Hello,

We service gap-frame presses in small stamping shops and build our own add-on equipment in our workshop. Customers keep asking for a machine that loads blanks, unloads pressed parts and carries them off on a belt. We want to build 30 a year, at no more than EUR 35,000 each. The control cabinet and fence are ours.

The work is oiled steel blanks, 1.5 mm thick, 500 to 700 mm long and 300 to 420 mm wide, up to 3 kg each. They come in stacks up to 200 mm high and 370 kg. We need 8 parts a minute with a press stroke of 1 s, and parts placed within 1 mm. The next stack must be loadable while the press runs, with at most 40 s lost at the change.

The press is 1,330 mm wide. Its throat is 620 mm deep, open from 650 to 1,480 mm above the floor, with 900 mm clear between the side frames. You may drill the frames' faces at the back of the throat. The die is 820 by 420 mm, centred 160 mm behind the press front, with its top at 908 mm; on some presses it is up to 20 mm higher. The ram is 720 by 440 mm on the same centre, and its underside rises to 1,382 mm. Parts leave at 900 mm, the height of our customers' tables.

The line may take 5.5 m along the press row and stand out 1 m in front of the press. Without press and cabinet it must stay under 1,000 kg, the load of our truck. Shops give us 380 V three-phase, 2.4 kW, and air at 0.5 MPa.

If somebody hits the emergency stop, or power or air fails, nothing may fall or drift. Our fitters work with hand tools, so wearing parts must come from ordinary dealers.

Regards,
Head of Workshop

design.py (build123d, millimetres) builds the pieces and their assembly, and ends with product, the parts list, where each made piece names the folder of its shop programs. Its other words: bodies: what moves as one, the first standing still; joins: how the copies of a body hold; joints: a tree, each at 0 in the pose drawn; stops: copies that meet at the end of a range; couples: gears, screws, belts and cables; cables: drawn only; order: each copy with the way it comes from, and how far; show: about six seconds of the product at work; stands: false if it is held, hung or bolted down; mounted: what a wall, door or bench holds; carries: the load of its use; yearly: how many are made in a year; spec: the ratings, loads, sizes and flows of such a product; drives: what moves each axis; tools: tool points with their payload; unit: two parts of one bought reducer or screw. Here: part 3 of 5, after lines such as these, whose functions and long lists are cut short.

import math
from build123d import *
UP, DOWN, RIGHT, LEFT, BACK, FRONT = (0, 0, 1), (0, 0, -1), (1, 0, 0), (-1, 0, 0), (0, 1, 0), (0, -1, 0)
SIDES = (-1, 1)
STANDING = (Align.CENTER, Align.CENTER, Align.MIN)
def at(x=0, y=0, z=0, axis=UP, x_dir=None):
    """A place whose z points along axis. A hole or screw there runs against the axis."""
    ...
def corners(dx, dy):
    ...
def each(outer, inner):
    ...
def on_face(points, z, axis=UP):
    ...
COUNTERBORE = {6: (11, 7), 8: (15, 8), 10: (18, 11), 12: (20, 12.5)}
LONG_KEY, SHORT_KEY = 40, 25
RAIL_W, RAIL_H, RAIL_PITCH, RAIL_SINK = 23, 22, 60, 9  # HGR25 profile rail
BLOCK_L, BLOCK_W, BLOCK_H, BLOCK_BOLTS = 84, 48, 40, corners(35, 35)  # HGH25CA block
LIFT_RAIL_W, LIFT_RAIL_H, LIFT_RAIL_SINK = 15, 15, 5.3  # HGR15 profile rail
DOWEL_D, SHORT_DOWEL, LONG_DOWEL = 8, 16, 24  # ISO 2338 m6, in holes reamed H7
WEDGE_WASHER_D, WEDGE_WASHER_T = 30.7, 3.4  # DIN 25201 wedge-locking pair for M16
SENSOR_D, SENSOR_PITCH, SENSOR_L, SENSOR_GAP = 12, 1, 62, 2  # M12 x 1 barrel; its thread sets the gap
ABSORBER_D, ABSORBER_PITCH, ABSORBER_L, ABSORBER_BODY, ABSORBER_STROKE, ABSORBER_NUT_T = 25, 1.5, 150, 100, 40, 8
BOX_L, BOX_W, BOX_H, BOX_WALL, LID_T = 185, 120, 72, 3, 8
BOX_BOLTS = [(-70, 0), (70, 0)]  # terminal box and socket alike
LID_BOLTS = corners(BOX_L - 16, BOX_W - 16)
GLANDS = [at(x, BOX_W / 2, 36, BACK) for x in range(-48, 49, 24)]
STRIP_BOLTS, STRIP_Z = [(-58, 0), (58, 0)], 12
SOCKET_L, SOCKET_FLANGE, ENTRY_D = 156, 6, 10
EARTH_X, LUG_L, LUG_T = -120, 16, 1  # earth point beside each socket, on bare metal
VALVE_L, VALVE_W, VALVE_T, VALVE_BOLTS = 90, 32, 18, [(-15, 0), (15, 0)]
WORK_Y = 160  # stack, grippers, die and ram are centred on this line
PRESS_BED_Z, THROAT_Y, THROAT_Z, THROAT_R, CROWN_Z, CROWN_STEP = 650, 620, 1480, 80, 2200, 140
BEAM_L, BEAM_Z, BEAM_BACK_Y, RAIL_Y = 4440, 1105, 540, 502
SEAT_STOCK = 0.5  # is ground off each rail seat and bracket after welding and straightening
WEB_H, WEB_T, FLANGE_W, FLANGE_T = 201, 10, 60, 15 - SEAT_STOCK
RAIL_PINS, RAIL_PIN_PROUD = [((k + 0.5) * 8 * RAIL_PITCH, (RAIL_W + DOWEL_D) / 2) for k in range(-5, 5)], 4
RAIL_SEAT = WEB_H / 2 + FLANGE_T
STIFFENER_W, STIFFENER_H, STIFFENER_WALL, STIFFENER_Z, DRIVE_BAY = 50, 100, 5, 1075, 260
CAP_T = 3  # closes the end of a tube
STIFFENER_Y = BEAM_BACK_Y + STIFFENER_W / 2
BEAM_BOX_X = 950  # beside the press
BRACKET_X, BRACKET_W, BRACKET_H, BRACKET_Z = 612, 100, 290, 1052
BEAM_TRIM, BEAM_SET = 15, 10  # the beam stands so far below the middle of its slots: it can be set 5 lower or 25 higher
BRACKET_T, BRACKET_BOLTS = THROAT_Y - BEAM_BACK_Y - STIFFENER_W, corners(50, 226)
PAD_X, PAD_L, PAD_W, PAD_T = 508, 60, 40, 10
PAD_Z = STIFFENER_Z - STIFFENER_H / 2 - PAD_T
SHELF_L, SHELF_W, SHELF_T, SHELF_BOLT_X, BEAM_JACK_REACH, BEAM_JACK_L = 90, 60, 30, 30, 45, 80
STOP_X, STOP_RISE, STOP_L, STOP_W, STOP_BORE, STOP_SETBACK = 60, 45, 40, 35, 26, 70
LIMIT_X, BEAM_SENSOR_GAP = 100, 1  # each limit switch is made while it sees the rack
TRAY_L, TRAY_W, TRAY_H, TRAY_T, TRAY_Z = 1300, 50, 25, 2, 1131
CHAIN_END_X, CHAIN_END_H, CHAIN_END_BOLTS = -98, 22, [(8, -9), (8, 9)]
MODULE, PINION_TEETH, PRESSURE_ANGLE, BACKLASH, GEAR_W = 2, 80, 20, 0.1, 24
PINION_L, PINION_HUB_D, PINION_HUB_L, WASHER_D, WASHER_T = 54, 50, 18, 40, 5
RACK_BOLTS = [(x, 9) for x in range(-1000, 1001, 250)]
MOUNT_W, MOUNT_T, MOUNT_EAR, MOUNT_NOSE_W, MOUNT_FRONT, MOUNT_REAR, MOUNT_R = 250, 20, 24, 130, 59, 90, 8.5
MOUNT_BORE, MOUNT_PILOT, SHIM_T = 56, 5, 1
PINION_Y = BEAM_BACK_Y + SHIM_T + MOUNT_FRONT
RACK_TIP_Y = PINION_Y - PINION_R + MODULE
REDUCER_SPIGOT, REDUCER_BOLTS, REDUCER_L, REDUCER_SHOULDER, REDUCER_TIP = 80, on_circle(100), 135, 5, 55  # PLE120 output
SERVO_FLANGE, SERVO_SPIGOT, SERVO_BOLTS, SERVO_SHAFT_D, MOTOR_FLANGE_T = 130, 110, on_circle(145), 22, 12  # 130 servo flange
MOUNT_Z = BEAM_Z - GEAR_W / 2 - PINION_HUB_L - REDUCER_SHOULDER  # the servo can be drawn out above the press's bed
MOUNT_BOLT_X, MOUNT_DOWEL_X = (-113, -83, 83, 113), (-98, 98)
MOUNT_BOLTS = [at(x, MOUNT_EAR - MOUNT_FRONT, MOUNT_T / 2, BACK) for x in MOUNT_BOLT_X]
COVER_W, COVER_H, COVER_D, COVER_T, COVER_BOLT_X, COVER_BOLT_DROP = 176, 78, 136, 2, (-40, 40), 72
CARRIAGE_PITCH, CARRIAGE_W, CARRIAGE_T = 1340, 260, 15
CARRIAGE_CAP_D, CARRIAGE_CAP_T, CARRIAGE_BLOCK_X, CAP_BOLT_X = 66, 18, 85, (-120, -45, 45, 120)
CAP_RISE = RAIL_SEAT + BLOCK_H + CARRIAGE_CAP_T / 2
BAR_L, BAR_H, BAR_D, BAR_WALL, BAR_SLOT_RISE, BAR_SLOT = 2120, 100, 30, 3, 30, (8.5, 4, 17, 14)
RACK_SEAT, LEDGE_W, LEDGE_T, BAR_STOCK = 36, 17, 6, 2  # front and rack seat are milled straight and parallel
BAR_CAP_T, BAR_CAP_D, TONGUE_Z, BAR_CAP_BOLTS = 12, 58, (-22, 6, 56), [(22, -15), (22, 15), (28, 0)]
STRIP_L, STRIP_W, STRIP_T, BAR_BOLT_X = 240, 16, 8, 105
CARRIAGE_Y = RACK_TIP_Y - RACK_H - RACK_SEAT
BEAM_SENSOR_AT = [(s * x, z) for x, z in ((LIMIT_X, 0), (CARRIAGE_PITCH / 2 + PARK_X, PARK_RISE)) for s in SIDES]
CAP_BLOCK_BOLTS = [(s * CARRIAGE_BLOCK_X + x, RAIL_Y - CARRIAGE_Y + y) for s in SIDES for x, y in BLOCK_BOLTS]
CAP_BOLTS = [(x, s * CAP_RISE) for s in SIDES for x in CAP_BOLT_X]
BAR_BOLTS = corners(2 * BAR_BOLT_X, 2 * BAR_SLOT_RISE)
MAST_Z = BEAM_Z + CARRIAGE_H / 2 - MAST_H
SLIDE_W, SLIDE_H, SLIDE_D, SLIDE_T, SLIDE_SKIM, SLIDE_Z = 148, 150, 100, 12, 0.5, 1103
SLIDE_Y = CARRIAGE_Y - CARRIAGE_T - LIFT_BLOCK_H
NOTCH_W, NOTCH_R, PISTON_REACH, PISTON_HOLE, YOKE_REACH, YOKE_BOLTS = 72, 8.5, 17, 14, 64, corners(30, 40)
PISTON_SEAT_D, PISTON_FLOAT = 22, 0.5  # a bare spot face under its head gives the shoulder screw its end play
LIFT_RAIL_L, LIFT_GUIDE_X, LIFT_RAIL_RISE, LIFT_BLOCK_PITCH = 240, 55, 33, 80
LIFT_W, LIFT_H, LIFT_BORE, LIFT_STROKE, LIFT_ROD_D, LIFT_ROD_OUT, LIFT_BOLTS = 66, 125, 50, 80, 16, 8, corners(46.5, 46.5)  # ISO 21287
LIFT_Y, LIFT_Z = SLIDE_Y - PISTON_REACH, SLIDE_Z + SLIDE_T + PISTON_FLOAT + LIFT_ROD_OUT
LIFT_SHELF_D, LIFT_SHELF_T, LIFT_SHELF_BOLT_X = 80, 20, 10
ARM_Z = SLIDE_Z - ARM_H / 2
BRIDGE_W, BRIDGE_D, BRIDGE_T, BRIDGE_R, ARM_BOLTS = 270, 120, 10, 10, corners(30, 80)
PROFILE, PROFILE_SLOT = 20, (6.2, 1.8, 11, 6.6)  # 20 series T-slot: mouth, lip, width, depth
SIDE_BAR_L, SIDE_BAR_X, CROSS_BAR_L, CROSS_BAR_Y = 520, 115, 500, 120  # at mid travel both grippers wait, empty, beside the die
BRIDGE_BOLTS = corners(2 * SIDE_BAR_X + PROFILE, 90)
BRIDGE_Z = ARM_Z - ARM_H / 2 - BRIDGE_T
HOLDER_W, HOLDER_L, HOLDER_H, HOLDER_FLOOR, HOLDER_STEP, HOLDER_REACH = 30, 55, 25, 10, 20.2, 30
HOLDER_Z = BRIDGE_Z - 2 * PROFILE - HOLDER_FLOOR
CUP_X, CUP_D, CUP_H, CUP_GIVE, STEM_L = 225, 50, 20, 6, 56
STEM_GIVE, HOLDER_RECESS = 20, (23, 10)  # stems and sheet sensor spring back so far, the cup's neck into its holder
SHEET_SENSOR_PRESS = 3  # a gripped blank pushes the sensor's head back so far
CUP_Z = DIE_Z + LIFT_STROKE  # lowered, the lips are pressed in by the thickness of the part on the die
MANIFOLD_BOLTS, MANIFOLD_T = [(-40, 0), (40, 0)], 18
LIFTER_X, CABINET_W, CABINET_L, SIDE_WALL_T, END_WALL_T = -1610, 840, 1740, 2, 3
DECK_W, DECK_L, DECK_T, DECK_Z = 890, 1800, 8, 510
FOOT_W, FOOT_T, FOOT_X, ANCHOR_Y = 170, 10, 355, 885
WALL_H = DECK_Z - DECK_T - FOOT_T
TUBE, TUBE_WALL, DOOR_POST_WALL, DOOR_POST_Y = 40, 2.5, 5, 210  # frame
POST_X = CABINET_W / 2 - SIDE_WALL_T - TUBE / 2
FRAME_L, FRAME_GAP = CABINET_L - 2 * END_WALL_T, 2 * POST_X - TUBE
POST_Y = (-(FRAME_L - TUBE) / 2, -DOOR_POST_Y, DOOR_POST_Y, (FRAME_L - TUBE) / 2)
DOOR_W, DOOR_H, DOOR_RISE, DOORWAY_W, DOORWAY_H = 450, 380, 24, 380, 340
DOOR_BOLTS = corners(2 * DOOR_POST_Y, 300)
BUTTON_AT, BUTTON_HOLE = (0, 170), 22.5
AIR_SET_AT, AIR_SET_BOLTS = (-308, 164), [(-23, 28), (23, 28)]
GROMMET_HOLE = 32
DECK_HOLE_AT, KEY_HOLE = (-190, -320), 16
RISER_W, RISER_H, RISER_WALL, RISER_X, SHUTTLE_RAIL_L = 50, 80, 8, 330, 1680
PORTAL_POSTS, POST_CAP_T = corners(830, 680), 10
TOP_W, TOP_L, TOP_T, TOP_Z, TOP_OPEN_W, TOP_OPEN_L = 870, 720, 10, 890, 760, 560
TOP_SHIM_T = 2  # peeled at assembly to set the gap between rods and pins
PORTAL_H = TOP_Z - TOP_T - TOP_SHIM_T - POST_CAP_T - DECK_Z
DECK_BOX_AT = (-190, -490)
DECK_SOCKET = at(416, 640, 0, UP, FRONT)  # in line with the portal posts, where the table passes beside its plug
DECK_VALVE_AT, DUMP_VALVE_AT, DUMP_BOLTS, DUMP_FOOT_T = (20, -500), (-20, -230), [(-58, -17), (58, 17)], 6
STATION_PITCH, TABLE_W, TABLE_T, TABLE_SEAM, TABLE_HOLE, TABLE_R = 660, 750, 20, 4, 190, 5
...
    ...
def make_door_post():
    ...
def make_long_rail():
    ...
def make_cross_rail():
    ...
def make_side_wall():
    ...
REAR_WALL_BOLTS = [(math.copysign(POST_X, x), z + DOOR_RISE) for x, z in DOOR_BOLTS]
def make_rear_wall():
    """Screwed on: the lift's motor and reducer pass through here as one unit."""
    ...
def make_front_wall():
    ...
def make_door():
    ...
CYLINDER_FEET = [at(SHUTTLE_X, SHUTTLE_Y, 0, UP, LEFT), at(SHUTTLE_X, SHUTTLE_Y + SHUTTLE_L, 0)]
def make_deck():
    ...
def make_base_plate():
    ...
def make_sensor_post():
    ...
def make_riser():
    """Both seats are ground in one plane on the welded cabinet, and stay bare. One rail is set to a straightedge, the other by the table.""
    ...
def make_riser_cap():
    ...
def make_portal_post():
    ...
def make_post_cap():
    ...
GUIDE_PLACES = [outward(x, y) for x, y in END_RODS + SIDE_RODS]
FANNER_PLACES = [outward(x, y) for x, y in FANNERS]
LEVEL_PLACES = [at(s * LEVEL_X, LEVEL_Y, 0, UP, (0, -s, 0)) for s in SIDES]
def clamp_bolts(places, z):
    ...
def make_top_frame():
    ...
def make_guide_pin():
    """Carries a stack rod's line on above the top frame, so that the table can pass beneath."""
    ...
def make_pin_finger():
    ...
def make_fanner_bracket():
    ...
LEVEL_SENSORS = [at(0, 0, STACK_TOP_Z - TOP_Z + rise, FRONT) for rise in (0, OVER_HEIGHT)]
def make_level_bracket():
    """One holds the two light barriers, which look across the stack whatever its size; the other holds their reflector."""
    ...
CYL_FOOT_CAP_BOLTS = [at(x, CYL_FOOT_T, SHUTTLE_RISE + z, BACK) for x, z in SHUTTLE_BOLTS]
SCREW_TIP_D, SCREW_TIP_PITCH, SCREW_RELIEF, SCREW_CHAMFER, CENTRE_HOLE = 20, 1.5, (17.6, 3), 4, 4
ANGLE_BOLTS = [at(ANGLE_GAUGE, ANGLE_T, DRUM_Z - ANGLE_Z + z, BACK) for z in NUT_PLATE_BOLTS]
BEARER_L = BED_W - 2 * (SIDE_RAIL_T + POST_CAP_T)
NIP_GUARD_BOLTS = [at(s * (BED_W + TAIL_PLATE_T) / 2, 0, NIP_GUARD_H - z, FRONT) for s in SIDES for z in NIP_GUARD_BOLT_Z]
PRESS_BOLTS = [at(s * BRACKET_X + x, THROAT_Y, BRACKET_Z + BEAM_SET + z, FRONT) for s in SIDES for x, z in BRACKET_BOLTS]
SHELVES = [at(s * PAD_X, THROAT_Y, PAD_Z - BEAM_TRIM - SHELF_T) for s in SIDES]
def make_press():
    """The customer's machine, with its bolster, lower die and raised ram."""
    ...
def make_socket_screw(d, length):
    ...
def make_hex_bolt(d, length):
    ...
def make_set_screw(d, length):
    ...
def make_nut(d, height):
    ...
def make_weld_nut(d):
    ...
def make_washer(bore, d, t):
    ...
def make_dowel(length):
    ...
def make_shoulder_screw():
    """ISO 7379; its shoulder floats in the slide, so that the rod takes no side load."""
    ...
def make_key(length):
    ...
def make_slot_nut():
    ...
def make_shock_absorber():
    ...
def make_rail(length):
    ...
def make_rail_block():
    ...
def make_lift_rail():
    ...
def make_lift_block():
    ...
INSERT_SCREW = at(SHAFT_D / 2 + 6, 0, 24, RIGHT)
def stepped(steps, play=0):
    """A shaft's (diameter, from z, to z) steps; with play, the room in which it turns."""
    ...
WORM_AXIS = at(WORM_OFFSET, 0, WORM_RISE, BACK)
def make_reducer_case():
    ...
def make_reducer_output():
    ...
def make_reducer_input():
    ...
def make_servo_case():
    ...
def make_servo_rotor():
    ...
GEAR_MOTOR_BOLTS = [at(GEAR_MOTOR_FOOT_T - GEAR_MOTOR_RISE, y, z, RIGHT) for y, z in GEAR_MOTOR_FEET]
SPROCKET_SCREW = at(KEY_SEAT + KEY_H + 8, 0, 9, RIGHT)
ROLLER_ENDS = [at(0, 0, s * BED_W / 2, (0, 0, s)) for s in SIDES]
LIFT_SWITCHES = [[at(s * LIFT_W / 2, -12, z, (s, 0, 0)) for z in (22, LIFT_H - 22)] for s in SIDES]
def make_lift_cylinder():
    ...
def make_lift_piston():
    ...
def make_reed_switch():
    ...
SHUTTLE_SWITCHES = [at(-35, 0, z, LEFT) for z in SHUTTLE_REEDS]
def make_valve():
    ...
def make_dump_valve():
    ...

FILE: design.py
def make_ejector():
    with BuildPart() as ejector:
        extrude(rectangle(VALVE_L, VALVE_W, 2), VALVE_T)
        boss([at(32, 0, VALVE_T)], 18, 10)  # filter
        block((-43, -23), about(24), (VALVE_T, VALVE_T + 8))  # vacuum switch
        clear(on_face(VALVE_BOLTS, VALVE_T), 4, VALVE_T)
    return ejector.part


MANIFOLD_PORTS = [at(x, y, MANIFOLD_T / 2, (0, math.copysign(1, y), 0)) for x, y in corners(44, 24) + [(0, -12)]]


def make_manifold():
    with BuildPart() as manifold:
        extrude(rectangle(94, 24, 3), MANIFOLD_T)
        boss(MANIFOLD_PORTS, 12, 10)
        drill([p * Pos(0, 0, 10) for p in MANIFOLD_PORTS], 4, 22)
        drill([at(26, 0, MANIFOLD_T / 2, RIGHT)], 7, 52)
        clear(on_face(MANIFOLD_BOLTS, MANIFOLD_T), 4, MANIFOLD_T)
    return manifold.part


def make_cup():
    with BuildPart() as cup:
        turned([(CUP_D / 2 - 1.5, 0), (CUP_D / 2, 0), (CUP_D / 2, 1), (11, 10), (9, CUP_H), (4.85, CUP_H), (4.85, CUP_H - 8), (2, CUP_H - 8), (2, CUP_GIVE), (10, CUP_GIVE)])  # G1/8 port
    return cup.part


def make_cup_stem():
    with BuildPart() as stem:
        stepped([(9.7, -6, 0), (10.8, 0, 3), (8, 3, 3 + STEM_GIVE), (SENSOR_D, 3 + STEM_GIVE, STEM_L)])
        drill([at(z=STEM_L)], 3.5, STEM_L + 6)
        drill([at(z=STEM_L)], 5, 6)
    return stem.part


ELBOW_PORT = at(14, 0, 10, RIGHT)


def make_elbow():
    with BuildPart() as elbow:
        stepped([(5, -4, 0), (11, 0, 16)])
        boss([at(0, 0, 10, RIGHT)], 10, 14)
        drill([at(0, 0, -4, DOWN)], 2.5, 14)
        drill([ELBOW_PORT], 4, 16)
    return elbow.part


def make_air_set():
    """Filter, regulator and lubricator; its back lies on z = 0, and y is up."""
    with BuildPart() as unit:
        block(about(70), (-20, 36), (0, 4))
        block(about(136), about(30), (4, 58))
        for x, length in ((-47, 115), (47, 100)):
            with Locations(at(x, -15, 34, FRONT)):
                stepped([(42, 0, length - 12), (32, length - 12, length)])
        boss([at(-47, -130, 34, FRONT)], 12, 22)  # drain
        boss([at(0, -15, 34, FRONT), at(0, 15, 34, BACK)], 32, 34)  # spring case and knob
        boss([at(47, 15, 34, BACK)], 18, 14)  # sight dome
        boss([at(0, 0, 58)], 28, 12)  # gauge
        boss([at(0, 0, 0, DOWN)], 20, 14)  # outlet
        boss([at(-68, 0, 34, LEFT)], 26, 14)  # lock-out sleeve
        drill([at(-82, 0, 34, LEFT)], 16.7, 12)  # G3/8 inlet for the shop's air
        clear(on_face(AIR_SET_BOLTS, 4), 5, 4)
    return unit.part


def make_fanner():
    with BuildPart() as fanner:
        extrude(rectangle(FANNER_W, FANNER_W, 4), FANNER_H)
        chamfer(fanner.edges().group_by(Axis.Z)[-1], 2)
        drill(on_face(FANNER_BOLTS, 0, DOWN), 6, 12)
    return fanner.part


# ================================================================ Bought: electrics
def make_sensor():
    """Its face lies on z = 0, and its M12 plug on top."""
    with BuildPart() as sensor:
        stepped([(SENSOR_D, 0, SENSOR_L), (10, SENSOR_L, SENSOR_L + 8)])
    return sensor.part


def make_sheet_sensor():
    with BuildPart() as sensor:
        stepped([(10, 0, SENSOR_L + 8), (SENSOR_D, STEM_GIVE, SENSOR_L)])
    return sensor.part


def make_reflector():
    return plate(*REFLECTOR, 3)


def make_terminal_box():
    with BuildPart() as box:
        extrude(rectangle(BOX_L, BOX_W, 6), BOX_H)
        extrude(Plane.XY.offset(BOX_WALL) * rectangle(BOX_L - 2 * BOX_WALL, BOX_W - 2 * BOX_WALL, 3), BOX_H, mode=Mode.SUBTRACT)
        boss(on_face(LID_BOLTS, 0), 13, BOX_H)
        boss(on_face(STRIP_BOLTS, 0), 11, STRIP_Z)
        drill(on_face(LID_BOLTS, BOX_H) + on_face(STRIP_BOLTS, STRIP_Z), 4, 10)
        clear(on_face(BOX_BOLTS, BOX_WALL), 5, BOX_WALL)
        drill(GLANDS, 16, BOX_WALL)
    return box.part


def make_box_lid():
    with BuildPart() as lid:
        extrude(rectangle(BOX_L, BOX_W, 6), LID_T)
        extrude(rectangle(BOX_L - 32, BOX_W - 2 * BOX_WALL, 3), LID_T - BOX_WALL, mode=Mode.SUBTRACT)
        clear(on_face(LID_BOLTS, LID_T), 4, LID_T)
    return lid.part


def make_terminal_strip():
    with BuildPart() as strip:
        extrude(rectangle(128, 35), 2)  # 35 mm DIN rail
        with Locations((0, 0, 2)):
            with GridLocations(5.5, 0, 19, 1):
                Box(5, 42, 34, align=STANDING)
        clear(on_face(STRIP_BOLTS, 2), 4, 2)
    return strip.part


def make_gland():
    with BuildPart() as gland:
        extrude(hexagon(19), 3.5)
        turned([(0, -8), (8, -8), (8, 0), (7.6, 0), (7.6, 5.5), (10.6, 5.5), (10.6, 19), (7.6, 25), (0, 25)])
        drill([at(z=25)], 10, 33)
    return gland.part


SOCKET_ENTRIES = [at(-58, y, z, LEFT) for y, z in ((-11, 18), (11, 18), (-11, 40), (11, 40))]


def make_socket():
    """A keyed modular connector in its surface housing, with four cable entries."""
    with BuildPart() as socket:
        extrude(rectangle(SOCKET_L, 48, 6), SOCKET_FLANGE)
        extrude(rectangle(116, 46, 6), 56)
        extrude(Plane.XY.offset(56) * rectangle(104, 34, 3), -14, mode=Mode.SUBTRACT)
        block((44, 52), (11, 17), (42, 56))  # key
        drill([at(x, y, 42) for x in range(-40, 41, 16) for y in (-7, 7)], 4, 8)
        cable_entry(SOCKET_ENTRIES, 16, 4)
        clear(on_face(BOX_BOLTS, SOCKET_FLANGE), 5, SOCKET_FLANGE)
    return socket.part


def make_earth_lug():
    with BuildPart() as lug:
        boss([at()], 10, LUG_T)
        block((0, LUG_L), about(5), (0, LUG_T))
        block((LUG_L / 2, LUG_L), about(5), (0, 5))  # crimped barrel
        drill([at(z=LUG_T)], 5.3, LUG_T)
    return lug.part


def make_stop_button():
    with BuildPart() as button:
        with BuildSketch(Plane.XZ):
            with BuildLine():
                Polyline((24, 22), (24, 16), (12, 16), (12, 6), (29, 6), (32, 24), (35, 24), (33, 0), (11, 0), (11, -14), (9, -14), (9, -45), (0, -45), (0, 34))
                TangentArc((0, 34), (24, 22), tangent=(1, 0))
            make_face()
        revolve(axis=Axis.Z)
    return button.part


def make_button_nut():
    with BuildPart() as nut:
        extrude(hexagon(28), 6)
        drill([at(z=6)], 22, 6)
    return nut.part


def make_grommet():
    r = GROMMET_HOLE / 2
    with BuildPart() as grommet:
        turned([(r - 2, -2), (r + 1, -2), (r + 1, 0), (r, 0), (r, DECK_T), (r + 4, DECK_T), (r + 4, DECK_T + 2), (r - 2, DECK_T + 2)])
    return grommet.part


def make_chain_end():
    with BuildPart() as end:
        block(about(40), about(40), (0, CHAIN_END_H))
        block(about(40), about(32), (4, CHAIN_END_H), Mode.SUBTRACT)
        clear(on_face(CHAIN_END_BOLTS, 4), 4, 4)
    return end.part


# ================================================================ Where each copy stands
def raised(places, by):
    return [p * Pos(0, 0, by) for p in places]


def over_and_under(x, y, rise):
    return [at(x, y, BEAM_Z + s * rise, (0, 0, s), (s, 0, 0)) for s in (1, -1)]


def both_flanks(x, y, z):
    """On the conveyor's front and back, pointing outward."""
    return [at(x, CONVEYOR_Y + s * y, z, (0, s, 0)) for s in SIDES]


FLIP = Rot(180, 0, 0)
SUNK = {size: depth for size, (_, depth) in COUNTERBORE.items()}
WEB = at(0, BEAM_BACK_Y, BEAM_Z, FRONT)
BEAM_RAILS = over_and_under(0, RAIL_Y, RAIL_SEAT)
ABSORBERS = [at(s * STOP_X, BEAM_BACK_Y - WEB_T - STOP_W / 2, BEAM_Z + s * STOP_RISE, (s, 0, 0)) for s in SIDES]
BEAM_SENSORS = each([WEB], on_face(BEAM_SENSOR_AT, 0, DOWN))
DRIVE = at(0, PINION_Y, MOUNT_Z)
SERVO = DRIVE * Pos(0, 0, -REDUCER_L)
COVER = DRIVE * at(0, MOUNT_REAR + COVER_T, MOUNT_T / 2 + COVER_BOLT_DROP, DOWN)
BAR = at(0, CARRIAGE_Y, BEAM_Z)
BAR_CAPS = [BAR * at(s * BAR_L / 2, 0, 0, (s, 0, 0)) for s in SIDES]
CARRIAGE_X = [s * CARRIAGE_PITCH / 2 for s in SIDES]
CARRIAGES = [at(x, CARRIAGE_Y, BEAM_Z, FRONT) for x in CARRIAGE_X]
CARRIAGE_CAPS = [p for x in CARRIAGE_X for p in over_and_under(x, CARRIAGE_Y, CAP_RISE)]
MAST = at(CARRIAGE_X[0] + CHAIN_END_X, CARRIAGE_Y + CARRIAGE_CAP_D, MAST_Z)
TRAY = at(CARRIAGE_X[0] + CHAIN_END_X, STIFFENER_Y, TRAY_Z)
CHAIN_ENDS = [TRAY * at(z=TRAY_T), TRAY * at(0, 0, MAST_Z - TRAY_Z, DOWN)]
LIFT_VALVES = [carriage * place for carriage, place in zip(CARRIAGES, VALVE_SEATS)]
PARK_FLAGS = [carriage * place for carriage, place in zip(CARRIAGES, PARK_BOLTS)]
ARM_RAILS = each(CARRIAGES, LIFT_RAILS)
SLIDES = [at(x, SLIDE_Y, SLIDE_Z, UP, LEFT) for x in CARRIAGE_X]
LIFTS = [at(x, LIFT_Y, LIFT_Z) for x in CARRIAGE_X]
LIFT_SHELVES = raised(LIFTS, LIFT_H)
GRIPPERS = [at(x, WORK_Y) for x in CARRIAGE_X]
ARMS, BRIDGES = raised(GRIPPERS, ARM_Z), raised(GRIPPERS, BRIDGE_Z)
SIDE_BARS = each(BRIDGES, [at(s * SIDE_BAR_X, 0, -PROFILE / 2) for s in SIDES])
CUP_HOLDERS = [at(x, s * CROSS_BAR_Y, HOLDER_Z, UP, (s, 0, 0)) for x in (-CUP_X, CUP_X) for s in SIDES]
HOLDERS = each(GRIPPERS, CUP_HOLDERS + [at(0, -CROSS_BAR_Y, HOLDER_Z, UP, LEFT)])
CUP_Y, SHEET_SENSOR_Z = CROSS_BAR_Y + HOLDER_REACH, CUP_Z + CUP_GIVE - SHEET_SENSOR_PRESS
CUPS = each(GRIPPERS, [at(x, y, CUP_Z, UP, (-x, 0, 0)) for x, y in corners(2 * CUP_X, 2 * CUP_Y)])
LIP = PROFILE_SLOT[1]

LIFTER = at(LIFTER_X, WORK_Y)
DECK, TOP = LIFTER * at(z=DECK_Z), LIFTER * at(z=TOP_Z)
WALL_Z, FRAME_Z = FOOT_T + WALL_H / 2, FOOT_T + WALL_H - TUBE / 2
SIDE_WALLS = [LIFTER * at(s * (CABINET_W / 2 - SIDE_WALL_T), 0, WALL_Z, (s, 0, 0), (0, s, 0)) for s in SIDES]
FRONT_WALL = LIFTER * at(0, -FRAME_L / 2, WALL_Z, FRONT)
REAR_WALL = LIFTER * at(0, FRAME_L / 2, WALL_Z, BACK, LEFT)
DOORS = each(SIDE_WALLS, [at(0, DOOR_RISE, SIDE_WALL_T)])
AIR_SET = FRONT_WALL * at(*AIR_SET_AT, END_WALL_T)
RISERS = [DECK * at(s * RISER_X, 0, RISER_H / 2, UP, BACK) for s in SIDES]
SHUTTLE_RAILS = raised(RISERS, RISER_H / 2 - SEAT_STOCK)
STATIONS = [LIFTER * at(0, y, TABLE_Z) for y in (0, -STATION_PITCH)]
RODS = each(STATIONS, GUIDE_PLACES)
LINKS = [LIFTER * at(s * LINK_X, -STATION_PITCH / 2, TABLE_Z, DOWN) for s in SIDES]
SHUTTLE = DECK * at(SHUTTLE_X, SHUTTLE_Y, SHUTTLE_RISE, BACK)
FEET = each([DECK], CYLINDER_FEET)
DECK_VALVE, DUMP_VALVE = DECK * at(*DECK_VALVE_AT), DECK * at(*DUMP_VALVE_AT)
WORM_CASE = LIFTER * at(z=FOOT_T + BASE_T + SHIM_T)
LIFT_MOTOR = WORM_CASE * at(WORM_OFFSET, WORM_FACE, WORM_RISE, FRONT)
CROSSHEAD, PUSHER = LIFTER * at(z=CROSSHEAD_Z), LIFTER * at(z=PUSHER_Z)
LEVEL_BRACKETS = each([TOP], LEVEL_PLACES)
LEVELS = [LEVEL_BRACKETS[1] * place * FLIP for place in LEVEL_SENSORS]

LEGS = [at(x, CONVEYOR_Y + s * LEG_Y, 0, UP, (s, 0, 0)) for x in LEG_X for s in SIDES]
BED_BRACKETS = [at(x - s * ANGLE_GAUGE, CONVEYOR_Y + s * BED_W / 2, ANGLE_Z, UP, (s, 0, 0)) for x in LEG_X for s in SIDES]
SIDE_RAILS = each(both_flanks(HEAD_X, BED_W / 2, DRUM_Z), [FLIP])
HEAD_BEARINGS, TAIL_BEARINGS = both_flanks(HEAD_X, BED_W / 2, DRUM_Z), both_flanks(TAIL_X, BED_W / 2 + TAIL_PLATE_T, DRUM_Z)
JACKS = both_flanks(JACK_X, BED_W / 2, DRUM_Z)
DRUMS = [at(x, CONVEYOR_Y, DRUM_Z, FRONT) for x in (HEAD_X, TAIL_X)]
ROLLER = at(TAIL_X, CONVEYOR_Y, DRUM_Z + ROLLER_RISE, FRONT)
NIP_GUARD = at(TAIL_X - TAIL_NOSE - GUARD_T, CONVEYOR_Y, DRUM_Z + NIP_GUARD_H, DOWN, BACK)
MOTOR_BASE = at(MOTOR_X - GEAR_MOTOR_RISE, CONVEYOR_Y + MOTOR_BASE_Y, MOTOR_BASE_Z, LEFT, UP)
GEAR_MOTOR = at(MOTOR_X, CONVEYOR_Y + GEAR_MOTOR_Y, MOTOR_Z, FRONT)
ALONG_CHAIN = Rot(0, 0, CHAIN_ANGLE)
SPROCKETS = [at(x, CONVEYOR_Y - SPROCKET_Y, z, FRONT) * ALONG_CHAIN for x, z in ((HEAD_X, DRUM_Z), (MOTOR_X, MOTOR_Z))]
GUARD = at(MOTOR_X, CONVEYOR_Y - BED_W / 2 - GUARD_GAP, MOTOR_Z, FRONT) * ALONG_CHAIN
GUARD_FOOT = at(MOTOR_X, CONVEYOR_Y + MOTOR_BASE_Y - MOTOR_BASE_W / 2, MOTOR_Z, FRONT)
STRAPS = [at(x, CONVEYOR_Y - BED_W / 2, z, FRONT) * Rot(0, 0, STAY_ANGLE) for x, z in (STAY_BOLT, LUG_BOLT)]

BOXES = [at(-BEAM_BOX_X, BEAM_BACK_Y + STIFFENER_W, STIFFENER_Z, BACK, LEFT), DECK * at(*DECK_BOX_AT)]
SOCKETS = [at(BEAM_BOX_X, BEAM_BACK_Y + STIFFENER_W, STIFFENER_Z, BACK), DECK * DECK_SOCKET, MOTOR_BASE * at(*BASE_SOCKET_AT, MOTOR_BASE_T)]

PLACES = {
    "Press": [at()],
    # Beam
    "Beam web": [WEB],
    "Beam flange": over_and_under(0, RAIL_Y, WEB_H / 2),
    "Beam stiffener": [at(s * DRIVE_BAY / 2, STIFFENER_Y, STIFFENER_Z, (0, 0, s), (s, 0, 0)) for s in SIDES],
    "Stiffener cap": [at(s * (BEAM_L / 2 - CAP_T), STIFFENER_Y, STIFFENER_Z, (s, 0, 0)) for s in SIDES],
    "Beam pad": [at(s * PAD_X, STIFFENER_Y, PAD_Z) for s in SIDES],
    "Chain tray": [TRAY],
    "Tray nut": each([TRAY], on_face(CHAIN_END_BOLTS, 0, DOWN)),
    "Bracket plate": [at(s * BRACKET_X, THROAT_Y - BRACKET_T, BRACKET_Z, BACK) for s in SIDES],
    "Press washer": raised(PRESS_BOLTS, BRACKET_T),
    "Press bolt": raised(PRESS_BOLTS, BRACKET_T + WEDGE_WASHER_T),
    "Bracket shelf": SHELVES,
    "Shelf screw": each(SHELVES, SHELF_BOLTS),
    "Beam jack": each(SHELVES, raised([BEAM_JACK], BEAM_JACK_L - SHELF_T - BEAM_TRIM)),
    "Beam jack nut": each(SHELVES, [BEAM_JACK]),
    "Rail pin": each(BEAM_RAILS, on_face(RAIL_PINS, RAIL_PIN_PROUD - SHORT_DOWEL)),
    "Beam rail": BEAM_RAILS,
    "Beam rail screw": each(BEAM_RAILS, on_face(rail_holes(BEAM_L), RAIL_H - RAIL_SINK)),
    "Stop block": raised(ABSORBERS, -STOP_SETBACK - STOP_L),
    "Transfer buffer": ABSORBERS,
    "Buffer nut": each(ABSORBERS, [at(z=-STOP_SETBACK), at(0, 0, -STOP_SETBACK - STOP_L, DOWN)]),
    "Transfer switch": raised(BEAM_SENSORS, RACK_TIP_Y + BEAM_SENSOR_GAP - BEAM_BACK_Y),
    "Transfer switch nut": BEAM_SENSORS,
    # Transfer drive
    "Drive mount": [DRIVE],
    "Mesh shim": [at(0, BEAM_BACK_Y, MOUNT_Z + MOUNT_T / 2, BACK)],
    "Mount screw": each([DRIVE], MOUNT_BOLTS),
    "Mount dowel": [at(x, BEAM_BACK_Y - WEB_T, MOUNT_Z + MOUNT_T / 2, BACK) for x in MOUNT_DOWEL_X],
    "Reducer case": [DRIVE],
    "Reducer output": [DRIVE],
    "Reducer input": [DRIVE],
    "Reducer screw": each([DRIVE], on_face(REDUCER_BOLTS, MOUNT_T - SUNK[10])),
    "Servo case": [SERVO],
    "Servo rotor": [SERVO],
    "Servo screw": each([SERVO], on_face(SERVO_BOLTS, -MOTOR_FLANGE_T, DOWN)),
    "Pinion": raised([DRIVE], REDUCER_SHOULDER),
    "Pinion key": raised([DRIVE], (REDUCER_SHOULDER + REDUCER_TIP) / 2),
    "Pinion washer": raised([DRIVE], REDUCER_SHOULDER + PINION_L),
    "Pinion screw": raised([DRIVE], REDUCER_SHOULDER + PINION_L + WASHER_T),
    "Pinion cover": [COVER],
    "Cover screw": [COVER * at(x, 0, COVER_BOLT_DROP, FRONT) for x in COVER_BOLT_X],
    # Link bar and carriages
    "Link bar": [BAR],
    "Rack": [BAR * at(0, RACK_SEAT)],
    "Rack screw": each([BAR * at(0, RACK_SEAT)], on_face(RACK_BOLTS, -GEAR_W / 2 - LEDGE_T, DOWN)),
    "Bar cap": BAR_CAPS,
    "Bar cap screw": each(BAR_CAPS, on_face(BAR_CAP_BOLTS, BAR_CAP_T)),
    "Nut strip": each(CARRIAGES, [at(0, s * BAR_SLOT_RISE, -BAR_SLOT[1] - STRIP_T) for s in SIDES]),
    "Carriage plate": CARRIAGES,
    "Carriage clamp screw": each(CARRIAGES, on_face(BAR_BOLTS, CARRIAGE_T - SUNK[8])),
    "Carriage cap": CARRIAGE_CAPS,
    "Carriage cap screw": each(CARRIAGES, on_face(CAP_BOLTS, CARRIAGE_T - SUNK[6])),
    "Carriage block": [p for x in CARRIAGE_X for s in SIDES for p in over_and_under(x + s * CARRIAGE_BLOCK_X, RAIL_Y, RAIL_SEAT)],
    "Carriage block screw": each(CARRIAGE_CAPS, on_face(CAP_BLOCK_BOLTS, CARRIAGE_CAP_T / 2)),
    "Park flag": each(PARK_FLAGS, [at(0, 0, -CARRIAGE_T, DOWN)]),
    "Park flag screw": raised(PARK_FLAGS, -SUNK[6]),
    "Chain mast": [MAST],
    "Mast screw": each([MAST], MAST_BOLTS),
    "Chain end": CHAIN_ENDS,
    "Chain end screw": each(CHAIN_ENDS, on_face(CHAIN_END_BOLTS, 4)),
    "Lift valve": LIFT_VALVES,
    "Ejector": raised(LIFT_VALVES, VALVE_T),
    "Ejector screw": each(LIFT_VALVES, on_face(VALVE_BOLTS, 2 * VALVE_T)),
    # Arm lifts
    "Lift rail": ARM_RAILS,
    "Lift rail screw": each(ARM_RAILS, on_face(rail_holes(LIFT_RAIL_L), LIFT_RAIL_H - LIFT_RAIL_SINK)),
    "Lift block": each(ARM_RAILS, [at(k * LIFT_BLOCK_PITCH) for k in range(2)]),
    "Lift slide": SLIDES,
    "Lift slide screw": each(SLIDES, SLIDE_BOLTS),
    "Lift cylinder": LIFTS,
    "Lift piston": LIFTS,
    "Lift reed switch": [lift * place for lift, places in zip(LIFTS, LIFT_SWITCHES) for place in places],
    "Lift shelf": LIFT_SHELVES,
    "Lift cylinder screw": each(LIFT_SHELVES, on_face(LIFT_BOLTS, LIFT_SHELF_T)),
    "Lift shelf screw": each(LIFT_SHELVES, LIFT_SHELF_BOLTS),
    "Piston screw": each(SLIDES, [at(0, PISTON_REACH, PISTON_FLOAT, DOWN)]),
    # Grippers
    "Arm": ARMS,
    "Arm root screw": each(ARMS, ARM_ROOT_BOLTS),
    "Arm tip screw": each(ARMS, ARM_TIP_BOLTS),
    "Bridge": BRIDGES,
    "Bridge screw": each(BRIDGES, on_face(BRIDGE_BOLTS, BRIDGE_T)),
    "Bridge slot nut": each(BRIDGES, [at(x, y, -LIP, UP, BACK) for x, y in BRIDGE_BOLTS]),
    "Side bar": SIDE_BARS,
    "Cross bar": each(BRIDGES, [at(0, s * CROSS_BAR_Y, -1.5 * PROFILE) for s in SIDES]),
    "Cross bar screw": each(SIDE_BARS, SIDE_BAR_BOLTS),
    "Cross bar slot nut": each(SIDE_BARS, raised(SIDE_BAR_BOLTS, -PROFILE - LIP)),
    "Cup holder": HOLDERS,
    "Holder screw": each(HOLDERS, [FLIP]),
    "Holder slot nut": each(HOLDERS, [at(0, 0, HOLDER_FLOOR + LIP, DOWN)]),
    "Holder lock nut": each(HOLDERS, [at(0, HOLDER_REACH, HOLDER_H)]),
    "Suction cup": CUPS,
    "Cup stem": raised(CUPS, CUP_H),
    "Cup elbow": raised(CUPS, CUP_H + STEM_L),
    "Sheet sensor": each(GRIPPERS, [at(0, -CUP_Y, SHEET_SENSOR_Z)]),
    "Manifold": each(BRIDGES, [FLIP]),
    "Manifold screw": each(BRIDGES, on_face(MANIFOLD_BOLTS, -MANIFOLD_T, DOWN)),
    # Lifter cabinet
    "Foot plate": [LIFTER * at(s * FOOT_X) for s in SIDES],
    "Cabinet post": [LIFTER * at(s * POST_X, POST_Y[0], FOOT_T) for s in SIDES],
    "Door post": [LIFTER * at(s * POST_X, y, FOOT_T, UP, way) for s in SIDES for y, way in zip(POST_Y[1:], ((s, 0, 0), (s, 0, 0), BACK))],
    "Long rail": [LIFTER * at(s * POST_X, FRAME_L / 2, FRAME_Z, FRONT) for s in SIDES],
    "Cross rail": [LIFTER * at(-FRAME_GAP / 2, y, FRAME_Z, RIGHT) for y in POST_Y],
    "Base plate": [LIFTER * at(z=FOOT_T)],
    "Sensor post": [LIFTER * at(SENSOR_POST_X, 0, SENSOR_POST_Z)],
    "Side wall": SIDE_WALLS,
    "Front wall": [FRONT_WALL],
    "Rear wall": [REAR_WALL],
    "Deck": raised([DECK], -DECK_T),
    "Riser": RISERS,
    "Riser cap": each(RISERS, [at(s * SHUTTLE_RAIL_L / 2, 0, 0, (s, 0, 0)) for s in SIDES]),
    "Portal post": each([DECK], on_face(PORTAL_POSTS, 0)),
    "Post cap": each([DECK], on_face(PORTAL_POSTS, PORTAL_H)) + [p for x in BEARER_X for p in both_flanks(x, BEARER_L / 2, DRUM_Z)],
    "Door": DOORS,
    "Door screw": each(DOORS, on_face(DOOR_BOLTS, SIDE_WALL_T)) + each([REAR_WALL], on_face(REAR_WALL_BOLTS, END_WALL_T)),
    "Air set": [AIR_SET],
    "Air set nut": each([AIR_SET], on_face(AIR_SET_BOLTS, -END_WALL_T, DOWN)),
    "Air set screw": each([AIR_SET], on_face(AIR_SET_BOLTS, 4)),
    "Dump valve": [DUMP_VALVE],
    "Dump valve screw": each([DUMP_VALVE], on_face(DUMP_BOLTS, DUMP_FOOT_T)),
    "Stop button": [FRONT_WALL * at(*BUTTON_AT, END_WALL_T)],
    "Button nut": [FRONT_WALL * at(*BUTTON_AT, 0, DOWN)],
    "Grommet": [DECK * at(*DECK_HOLE_AT, -DECK_T)],
    # Stack guides
    "Top frame shim": each([DECK], on_face(PORTAL_POSTS, PORTAL_H + POST_CAP_T)),
    "Top frame": raised([TOP], -TOP_T),
    "Top frame screw": each([TOP], on_face(PORTAL_POSTS, 0)),
    "Guide pin": each([LIFTER], raised(GUIDE_PLACES, PIN_Z)),
    "Pin finger": each([TOP], GUIDE_PLACES),
    "Fanner bracket": each([TOP], FANNER_PLACES),
    "Finger screw": each([TOP], clamp_bolts(GUIDE_PLACES, FINGER_T)),
    "Fanner bracket screw": each([TOP], clamp_bolts(FANNER_PLACES, FANNER_BRACKET_T)),
    "Fanner": each([TOP], raised(FANNER_PLACES, FANNER_BRACKET_T)),
    "Fanner screw": each([TOP], each(FANNER_PLACES, on_face(FANNER_BOLTS, 0, DOWN))),
    "Level bracket": LEVEL_BRACKETS,
    "Level bracket screw": each(LEVEL_BRACKETS, on_face(LEVEL_BOLTS, LEVEL_T)),
    "Level sensor": raised(LEVELS, -LEVEL_REACH),
    "Level sensor nut": raised(LEVELS, LEVEL_T),
    "Reflector": [LEVEL_BRACKETS[0] * LEVEL_SENSORS[0] * at(0, OVER_HEIGHT / 2)],
    # Shuttle table
    "Shuttle rail": SHUTTLE_RAILS,
    "Shuttle rail screw": each(SHUTTLE_RAILS, on_face(rail_holes(SHUTTLE_RAIL_L), RAIL_H - RAIL_SINK)),
    "Table block": each(STATIONS, [at(x, y, -BLOCK_H, UP, BACK) for x, y in TABLE_BLOCKS]),
    "Table plate": STATIONS,
    "Table screw": each(STATIONS, on_face(TABLE_BOLTS, TABLE_T - SUNK[6])),
    "Table link": LINKS,
    "Table link screw": each(LINKS, on_face(LINK_BOLTS, LINK_T)),
    "Stack rod": raised(RODS, TABLE_T),
    "Rod foot": raised(RODS, TABLE_T),
    "Stack rod washer": each(RODS, [FLIP]),
    "Stack rod screw": each(RODS, [at(0, 0, -ROD_WASHER_T, DOWN)]),
    "Drive plate": [STATIONS[0] * at(0, TABLE_L / 2 + DRIVE_PLATE_T, 0, FRONT)],
    "Drive plate screw": [STATIONS[0] * at(x, TABLE_L / 2 + DRIVE_PLATE_T, TABLE_T / 2, BACK) for x in DRIVE_BOLT_X],
    "Shuttle cylinder": [SHUTTLE],
    "Shuttle rod": [SHUTTLE],
    "Shuttle reed switch": each([SHUTTLE], raised(SHUTTLE_SWITCHES, 1.5)),
    "Shuttle rod nut": [SHUTTLE * at(0, 0, SHUTTLE_ROD_L, DOWN), SHUTTLE * at(z=SHUTTLE_ROD_L + DRIVE_PLATE_T)],
    "Cylinder foot": FEET,
    "Cylinder cap screw": each(FEET, CYL_FOOT_CAP_BOLTS),
    "Cylinder foot screw": each(FEET, on_face(CYL_FOOT_BOLTS, CYL_FOOT_T)),
    "Shuttle valve": [DECK_VALVE],
    "Shuttle valve screw": each([DECK_VALVE], on_face(VALVE_BOLTS, VALVE_T)),
    # Stack lift
    "Worm case": [WORM_CASE],
    "Worm wheel": [WORM_CASE],
    "Worm": [WORM_CASE * WORM_AXIS],
    "Worm shim": each([WORM_CASE], on_face(WORM_BOLTS, -SHIM_T)),
    "Worm case screw": each([WORM_CASE], on_face(WORM_BOLTS, WORM_FOOT_T)),
    "Lift motor case": [LIFT_MOTOR],
    "Lift motor rotor": [LIFT_MOTOR],
    "Lift motor screw": each([LIFT_MOTOR], on_face(LIFT_MOTOR_BOLTS, -MOTOR_FLANGE_T, DOWN)),
    "Guide block": [DECK],
    "Guide block screw": each([DECK], on_face(GUIDE_BOLTS, GUIDE_T - SUNK[8])),
    "Guide bush": each([DECK], on_face(COLUMNS, 0) + on_face(COLUMNS, BUSH_L)),
    "Pusher buffer": each([DECK], on_face(GUIDE_BUFFERS, GUIDE_T)),
    "Thrust cup": raised([DECK], GUIDE_T - THRUST_T),
    "Thrust cone": raised([DECK], GUIDE_T - THRUST_T),
    "Bearing retainer": raised([DECK], GUIDE_T),
    "Retainer screw": each([DECK], on_face(RETAINER_BOLTS, GUIDE_T + RETAINER_T)),
    "Lift screw": raised([LIFTER], SCREW_Z),
    "Lift screw key": raised([LIFTER], SCREW_Z + SCREW_KEY_AT),
    "Bearing lock nut": [DECK * at(z=GUIDE_T + k * SCREW_TIP_D / 2) for k in range(2)],
    "Crosshead": [CROSSHEAD],
    "Lift nut": [CROSSHEAD * Rot(0, 0, 180)],  # its thread lies in the screw's groove
    "Lift nut screw": each([CROSSHEAD], on_face(NUT_BOLTS, -NUT_FLANGE_T, DOWN)),
    "Guide column": each([CROSSHEAD], on_face(COLUMNS, CROSSHEAD_T)),
    "Crosshead screw": each([CROSSHEAD], on_face(COLUMNS, 0, DOWN)),
    "Pusher": [PUSHER],
    "Pusher screw": each([PUSHER], on_face(COLUMNS, PUSHER_T - SUNK[12])),
    "Limit flag": [CROSSHEAD * FLIP],
    "Flag screw": each([CROSSHEAD * FLIP], on_face(FLAG_BOLTS, FLAG_T)),
    "Stack limit switch": [LIFTER * at(FLAG_X[0] - SENSOR_GAP, 0, z, LEFT) for z in LIMIT_Z],
    "Stack limit nut": [LIFTER * at(SENSOR_POST_X - SENSOR_POST_T / 2, 0, z, LEFT) for z in LIMIT_Z],
    # Conveyor
    "Leg": raised(LEGS, LEG_Z),
    "Leg sole": raised(LEGS, LEG_Z - SOLE_T),
    "Leg cap": raised(LEGS, LEG_Z + LEG_L),
    "Levelling foot": each(LEGS, [at(0, SOLE_REACH)]),
    "Foot nut": each(LEGS, [at(0, SOLE_REACH, LEG_Z)]),
    "Long tie": [at(LEG_X[0] + LEG / 2, CONVEYOR_Y + s * LEG_Y, z, RIGHT) for z in TIE_Z for s in SIDES],
    "Cross tie": [at(x, CONVEYOR_Y + LEG_Y - LEG / 2, z, FRONT) for x, z in ((LEG_X[0], TIE_Z[1]), (LEG_X[1], TIE_Z[1]), (LEG_X[1], MOTOR_TIE_Z))],
    "Bed bracket": BED_BRACKETS,
    "Bed bracket screw": each(BED_BRACKETS, ANGLE_BOLTS),
    "Motor base": [MOTOR_BASE],
    "Side rail": SIDE_RAILS,
    "Nut plate": each(SIDE_RAILS, [at(x - HEAD_X, 0, SIDE_RAIL_T, UP, BACK) for x in LEG_X] + [at(TAIL_X + TAKE_UP_X - HEAD_X, 0, SIDE_RAIL_T)]),
    "Jack block": JACKS,
    "Jack screw": each(JACKS, [at(TAIL_X + TAIL_PLATE_L + JACK_SCREW_L - JACK_X, 0, JACK_RISE, RIGHT)]),
    "Jack nut": each(JACKS, [at(JACK_W / 2, 0, JACK_RISE, RIGHT)]),
    "Bed": [at(BED_X[0], CONVEYOR_Y, BELT_Z - BELT_T, DOWN)],
    "Bed bearer": [at(x, CONVEYOR_Y + BEARER_L / 2, DRUM_Z, FRONT) for x in BEARER_X],
    "Bearer screw": [p for x in BEARER_X for p in both_flanks(x, BED_W / 2, DRUM_Z)],
    "Tail plate": [DRUMS[1] * at(z=z) for z in (BED_W / 2, -BED_W / 2 - TAIL_PLATE_T)],
    "Tail plate screw": each(TAIL_BEARINGS, [at(TAKE_UP_X + x) for x in NUT_PLATE_BOLTS]),
    "Drum tube": raised(DRUMS, -DRUM_L / 2),
    "Drum disc": each(DRUMS, [at(0, 0, s * (DRUM_L / 2 - DISC_INSET - DISC_T), (0, 0, s)) for s in SIDES]),
    "Head shaft": [DRUMS[0] * at(z=HEAD_SHAFT_END - HEAD_SHAFT_L) * ALONG_CHAIN],
    "Tail shaft": [DRUMS[1] * at(z=-TAIL_SHAFT_L / 2)],
    "Belt": [at((HEAD_X + TAIL_X) / 2, CONVEYOR_Y, DRUM_Z, FRONT)],
    "Bearing housing": HEAD_BEARINGS + TAIL_BEARINGS,
    "Bearing insert": HEAD_BEARINGS + TAIL_BEARINGS,
    "Bearing set screw": each(HEAD_BEARINGS + TAIL_BEARINGS, [INSERT_SCREW]),
    "Head bearing screw": each(HEAD_BEARINGS, on_face(FLANGE_UNIT_BOLTS, FLANGE_UNIT_T)),
    "Head bearing nut": each(HEAD_BEARINGS, on_face(FLANGE_UNIT_BOLTS, -SIDE_RAIL_T, DOWN)),
    "Tail bearing screw": each(TAIL_BEARINGS, on_face(FLANGE_UNIT_BOLTS, FLANGE_UNIT_T)),
    "Roller axle": [ROLLER],
    "Roller shell": [ROLLER],
    "Roller screw": each([ROLLER], raised(ROLLER_ENDS, TAIL_PLATE_T)),
    "Nip guard": [NIP_GUARD],
    "Nip guard screw": each([NIP_GUARD], NIP_GUARD_BOLTS),
    "Gear motor case": [GEAR_MOTOR],
    "Gear motor shaft": [GEAR_MOTOR * ALONG_CHAIN],
    "Gear motor screw": each([GEAR_MOTOR], GEAR_MOTOR_BOLTS),
    "Gear motor nut": each([GEAR_MOTOR], each(GEAR_MOTOR_BOLTS, [at(0, 0, -GEAR_MOTOR_FOOT_T - MOTOR_BASE_T, DOWN)])),
    "Sprocket": SPROCKETS,
    "Sprocket key": raised(SPROCKETS, SPROCKET_L / 2),
    "Sprocket set screw": each(SPROCKETS, [SPROCKET_SCREW]),
    "Roller chain": raised(SPROCKETS[1:], SPROCKET_L - SPROCKET_T / 2),
    "Guard band": [GUARD],

    "Guard back": raised([GUARD], GUARD_BACK),
    "Guard face": raised([GUARD], GUARD_D),
    "Guard post": each([GUARD], on_face(GUARD_POSTS, GUARD_BACK + GUARD_T)),
    "Guard post screw": each([GUARD], on_face(GUARD_POSTS, GUARD_BACK, DOWN)),
    "Guard stay": STRAPS[:1],
    "Guard lug": STRAPS[1:],
    "Guard foot": [GUARD_FOOT],
    "Guard screw": raised(STRAPS, STAY_T) + each([GUARD_FOOT], on_face(GUARD_FOOT_BOLTS, STAY_T)),
    "Guard nut": each(STRAPS, [at(0, 0, -SIDE_RAIL_T, DOWN)]),
    # Electrics
    "Terminal box": BOXES,
    "Box screw": each(BOXES, on_face(BOX_BOLTS, BOX_WALL)),
    "Box lid": raised(BOXES, BOX_H),
    "Lid screw": each(BOXES, on_face(LID_BOLTS, BOX_H + LID_T)),
    "Terminal strip": raised(BOXES, STRIP_Z),
    "Terminal strip screw": each(BOXES, on_face(STRIP_BOLTS, STRIP_Z + 2)),
    "Gland": each(BOXES, GLANDS),
    "Socket": SOCKETS,
    "Socket screw": each(SOCKETS, on_face(BOX_BOLTS, SOCKET_FLANGE)),
    "Earth lug": each(SOCKETS, [at(EARTH_X)]),
    "Earth screw": each(SOCKETS, [at(EARTH_X, 0, LUG_T)]),
}


def placed(name, piece):
    return [place * piece for place in PLACES[name]]


# ISO 4762 socket cap screws: thread, length. Those on the press, on moving bodies and on drives are set with medium threadlocker.
SCREWS = {
    "Shelf screw": (12, 80), "Beam rail screw": (6, 25), "Park flag screw": (6, 20), "Mount screw": (10, 35), "Reducer screw": (10, 20),
    "Servo screw": (8, 25), "Pinion screw": (10, 25), "Cover screw": (5, 12), "Rack screw": (6, 16), "Bar cap screw": (6, 25),
    "Carriage clamp screw": (8, 20), "Carriage cap screw": (6, 20), "Carriage block screw": (6, 25), "Mast screw": (6, 14), "Chain end screw": (4, 10),
    "Ejector screw": (4, 45), "Lift cylinder screw": (8, 35), "Arm root screw": (8, 16), "Arm tip screw": (6, 14), "Bridge screw": (5, 16),
    "Cross bar screw": (5, 25), "Holder screw": (5, 16), "Manifold screw": (4, 25), "Door screw": (5, 10), "Air set screw": (5, 12),
    "Top frame screw": (8, 25), "Finger screw": (8, 20), "Fanner screw": (6, 16), "Level bracket screw": (6, 12), "Shuttle rail screw": (6, 20),
    "Table screw": (6, 20), "Table link screw": (8, 25), "Drive plate screw": (8, 30), "Cylinder cap screw": (8, 20), "Cylinder foot screw": (8, 16),
    "Shuttle valve screw": (4, 25), "Worm case screw": (8, 20), "Lift motor screw": (8, 20), "Guide block screw": (8, 60), "Lift nut screw": (6, 30),
    "Crosshead screw": (12, 35), "Pusher screw": (12, 25), "Bed bracket screw": (8, 16), "Guard post screw": (5, 10), "Bearer screw": (8, 16),
    "Tail plate screw": (8, 20), "Head bearing screw": (8, 20), "Tail bearing screw": (8, 16), "Roller screw": (8, 20), "Gear motor screw": (8, 30),
    "Guard screw": (5, 12), "Box screw": (5, 10), "Lid screw": (4, 16), "Terminal strip screw": (4, 10), "Socket screw": (5, 12), "Nip guard screw": (4, 10),
    "Flag screw": (6, 25), "Fanner bracket screw": (8, 16), "Earth screw": (5, 8), "Lift rail screw": (4, 20), "Lift slide screw": (4, 16),
    "Lift shelf screw": (8, 90), "Dump valve screw": (5, 12), "Retainer screw": (6, 18),
}

if __name__ == "__main__":
    assembly = Compound(children=[
        *placed("Press", make_press()),  # Press
        *placed("Beam web", make_beam_web()),  # Beam web
        *placed("Beam flange", make_beam_flange()),  # Beam flange
        *placed("Beam stiffener", make_beam_stiffener()),  # Beam stiffener
        *placed("Stiffener cap", make_stiffener_cap()),  # Stiffener cap
        *placed("Beam pad", make_beam_pad()),  # Beam pad
        *placed("Chain tray", make_chain_tray()),  # Chain tray
        *placed("Tray nut", make_weld_nut(4)),  # Tray nut
        *placed("Bracket plate", make_bracket_plate()),  # Bracket plate
        *placed("Bracket shelf", make_bracket_shelf()),  # Bracket shelf
        *placed("Press washer", make_washer(17, WEDGE_WASHER_D, WEDGE_WASHER_T)),  # Press washer
        *placed("Press bolt", make_hex_bolt(16, 60)),  # Press bolt
        *placed("Shelf screw", make_socket_screw(*SCREWS["Shelf screw"])),  # Shelf screw
        *placed("Beam jack", make_set_screw(16, BEAM_JACK_L)),  # Beam jack
        *placed("Beam jack nut", make_nut(16, 8)),  # Beam jack nut
        *placed("Rail pin", make_dowel(SHORT_DOWEL)),  # Rail pin
        *placed("Beam rail", make_rail(BEAM_L)),  # Beam rail
        *placed("Beam rail screw", make_socket_screw(*SCREWS["Beam rail screw"])),  # Beam rail screw
        *placed("Stop block", make_stop_block()),  # Stop block
        *placed("Transfer buffer", make_shock_absorber()),  # Transfer buffer
        *placed("Buffer nut", make_nut(ABSORBER_D, ABSORBER_NUT_T)),  # Buffer nut
        *placed("Transfer switch", make_sensor()),  # Transfer switch
        *placed("Transfer switch nut", make_nut(12, 6)),  # Transfer switch nut
        *placed("Drive mount", make_drive_mount()),  # Drive mount
        *placed("Mesh shim", make_mesh_shim()),  # Mesh shim
        *placed("Mount screw", make_socket_screw(*SCREWS["Mount screw"])),  # Mount screw
        *placed("Mount dowel", make_dowel(LONG_DOWEL)),  # Mount dowel
        *placed("Reducer case", make_reducer_case()),  # Reducer case
        *placed("Reducer output", make_reducer_output()),  # Reducer output
        *placed("Reducer input", make_reducer_input()),  # Reducer input
        *placed("Reducer screw", make_socket_screw(*SCREWS["Reducer screw"])),  # Reducer screw
        *placed("Servo case", make_servo_case()),  # Servo case
        *placed("Servo rotor", make_servo_rotor()),  # Servo rotor
        *placed("Servo screw", make_socket_screw(*SCREWS["Servo screw"])),  # Servo screw
        *placed("Pinion", make_pinion()),  # Pinion
        *placed("Pinion key", make_key(LONG_KEY)),  # Pinion key
        *placed("Pinion washer", make_pinion_washer()),  # Pinion washer
        *placed("Pinion screw", make_socket_screw(*SCREWS["Pinion screw"])),  # Pinion screw
        *placed("Pinion cover", make_pinion_cover()),  # Pinion cover
        *placed("Cover screw", make_socket_screw(*SCREWS["Cover screw"])),  # Cover screw
        *placed("Link bar", make_link_bar()),  # Link bar
        *placed("Rack", make_rack()),  # Rack
        *placed("Rack screw", make_socket_screw(*SCREWS["Rack screw"])),  # Rack screw
        *placed("Bar cap", make_bar_cap()),  # Bar cap
        *placed("Bar cap screw", make_socket_screw(*SCREWS["Bar cap screw"])),  # Bar cap screw
        *placed("Nut strip", make_nut_strip()),  # Nut strip
        *placed("Carriage plate", make_carriage_plate()),  # Carriage plate
        *placed("Carriage clamp screw", make_socket_screw(*SCREWS["Carriage clamp screw"])),  # Carriage clamp screw
        *placed("Carriage cap", make_carriage_cap()),  # Carriage cap
        *placed("Carriage cap screw", make_socket_screw(*SCREWS["Carriage cap screw"])),  # Carriage cap screw
        *placed("Carriage block", make_rail_block()),  # Carriage block
        *placed("Carriage block screw", make_socket_screw(*SCREWS["Carriage block screw"])),  # Carriage block screw
        *placed("Park flag", make_park_flag()),  # Park flag
        *placed("Park flag screw", make_socket_screw(*SCREWS["Park flag screw"])),  # Park flag screw
        *placed("Chain mast", make_chain_mast()),  # Chain mast
        *placed("Mast screw", make_socket_screw(*SCREWS["Mast screw"])),  # Mast screw
        *placed("Chain end", make_chain_end()),  # Chain end
        *placed("Chain end screw", make_socket_screw(*SCREWS["Chain end screw"])),  # Chain end screw
        *placed("Lift valve", make_valve()),  # Lift valve
        *placed("Ejector", make_ejector()),  # Ejector
        *placed("Ejector screw", make_socket_screw(*SCREWS["Ejector screw"])),  # Ejector screw
        *placed("Lift rail", make_lift_rail()),  # Lift rail
        *placed("Lift rail screw", make_socket_screw(*SCREWS["Lift rail screw"])),  # Lift rail screw
        *placed("Lift block", make_lift_block()),  # Lift block
        *placed("Lift slide", make_lift_slide()),  # Lift slide
        *placed("Lift slide screw", make_socket_screw(*SCREWS["Lift slide screw"])),  # Lift slide screw
        *placed("Lift cylinder", make_lift_cylinder()),  # Lift cylinder
        *placed("Lift piston", make_lift_piston()),  # Lift piston
        *placed("Lift reed switch", make_reed_switch()),  # Lift reed switch
        *placed("Lift shelf", make_lift_shelf()),  # Lift shelf
        *placed("Lift cylinder screw", make_socket_screw(*SCREWS["Lift cylinder screw"])),  # Lift cylinder screw
        *placed("Lift shelf screw", make_socket_screw(*SCREWS["Lift shelf screw"])),  # Lift shelf screw
        *placed("Piston screw", make_shoulder_screw()),  # Piston screw
        *placed("Arm", make_arm()),  # Arm
        *placed("Arm root screw", make_socket_screw(*SCREWS["Arm root screw"])),  # Arm root screw
        *placed("Arm tip screw", make_socket_screw(*SCREWS["Arm tip screw"])),  # Arm tip screw
        *placed("Bridge", make_bridge()),  # Bridge
        *placed("Bridge screw", make_socket_screw(*SCREWS["Bridge screw"])),  # Bridge screw
        *placed("Bridge slot nut", make_slot_nut()),  # Bridge slot nut
        *placed("Side bar", make_side_bar()),  # Side bar
        *placed("Cross bar", make_cross_bar()),  # Cross bar
        *placed("Cross bar screw", make_socket_screw(*SCREWS["Cross bar screw"])),  # Cross bar screw
        *placed("Cross bar slot nut", make_slot_nut()),  # Cross bar slot nut
        *placed("Cup holder", make_cup_holder()),  # Cup holder
        *placed("Holder screw", make_socket_screw(*SCREWS["Holder screw"])),  # Holder screw
        *placed("Holder slot nut", make_slot_nut()),  # Holder slot nut
        *placed("Holder lock nut", make_nut(12, 6)),  # Holder lock nut
        *placed("Suction cup", make_cup()),  # Suction cup
        *placed("Cup stem", make_cup_stem()),  # Cup stem
        *placed("Cup elbow", make_elbow()),  # Cup elbow
        *placed("Sheet sensor", make_sheet_sensor()),  # Sheet sensor
        *placed("Manifold", make_manifold()),  # Manifold
        *placed("Manifold screw", make_socket_screw(*SCREWS["Manifold screw"])),  # Manifold screw
        *placed("Foot plate", make_foot_plate()),  # Foot plate
        *placed("Cabinet post", make_cabinet_post()),  # Cabinet post
        *placed("Door post", make_door_post()),  # Door post
        *placed("Long rail", make_long_rail()),  # Long rail
        *placed("Cross rail", make_cross_rail()),  # Cross rail
        *placed("Base plate", make_base_plate()),  # Base plate
        *placed("Sensor post", make_sensor_post()),  # Sensor post
        *placed("Side wall", make_side_wall()),  # Side wall
        *placed("Front wall", make_front_wall()),  # Front wall
        *placed("Rear wall", make_rear_wall()),  # Rear wall
        *placed("Deck", make_deck()),  # Deck
        *placed("Riser", make_riser()),  # Riser
        *placed("Riser cap", make_riser_cap()),  # Riser cap
        *placed("Portal post", make_portal_post()),  # Portal post
        *placed("Post cap", make_post_cap()),  # Post cap
        *placed("Door", make_door()),  # Door
        *placed("Door screw", make_socket_screw(*SCREWS["Door screw"])),  # Door screw
        *placed("Air set", make_air_set()),  # Air set
        *placed("Air set nut", make_weld_nut(5)),  # Air set nut
        *placed("Air set screw", make_socket_screw(*SCREWS["Air set screw"])),  # Air set screw
        *placed("Dump valve", make_dump_valve()),  # Dump valve
        *placed("Dump valve screw", make_socket_screw(*SCREWS["Dump valve screw"])),  # Dump valve screw
        *placed("Stop button", make_stop_button()),  # Stop button
        *placed("Button nut", make_button_nut()),  # Button nut
        *placed("Grommet", make_grommet()),  # Grommet
        *placed("Top frame shim", make_washer(8.4, TUBE, TOP_SHIM_T)),  # Top frame shim
        *placed("Top frame", make_top_frame()),  # Top frame
        *placed("Top frame screw", make_socket_screw(*SCREWS["Top frame screw"])),  # Top frame screw
        *placed("Guide pin", make_guide_pin()),  # Guide pin
        *placed("Pin finger", make_pin_finger()),  # Pin finger
        *placed("Fanner bracket", make_fanner_bracket()),  # Fanner bracket
        *placed("Finger screw", make_socket_screw(*SCREWS["Finger screw"])),  # Finger screw
        *placed("Fanner bracket screw", make_socket_screw(*SCREWS["Fanner bracket screw"])),  # Fanner bracket screw
        *placed("Fanner", make_fanner()),  # Fanner
        *placed("Fanner screw", make_socket_screw(*SCREWS["Fanner screw"])),  # Fanner screw
        *placed("Level bracket", make_level_bracket()),  # Level bracket
        *placed("Level bracket screw", make_socket_screw(*SCREWS["Level bracket screw"])),  # Level bracket screw
        *placed("Level sensor", make_sensor()),  # Level sensor
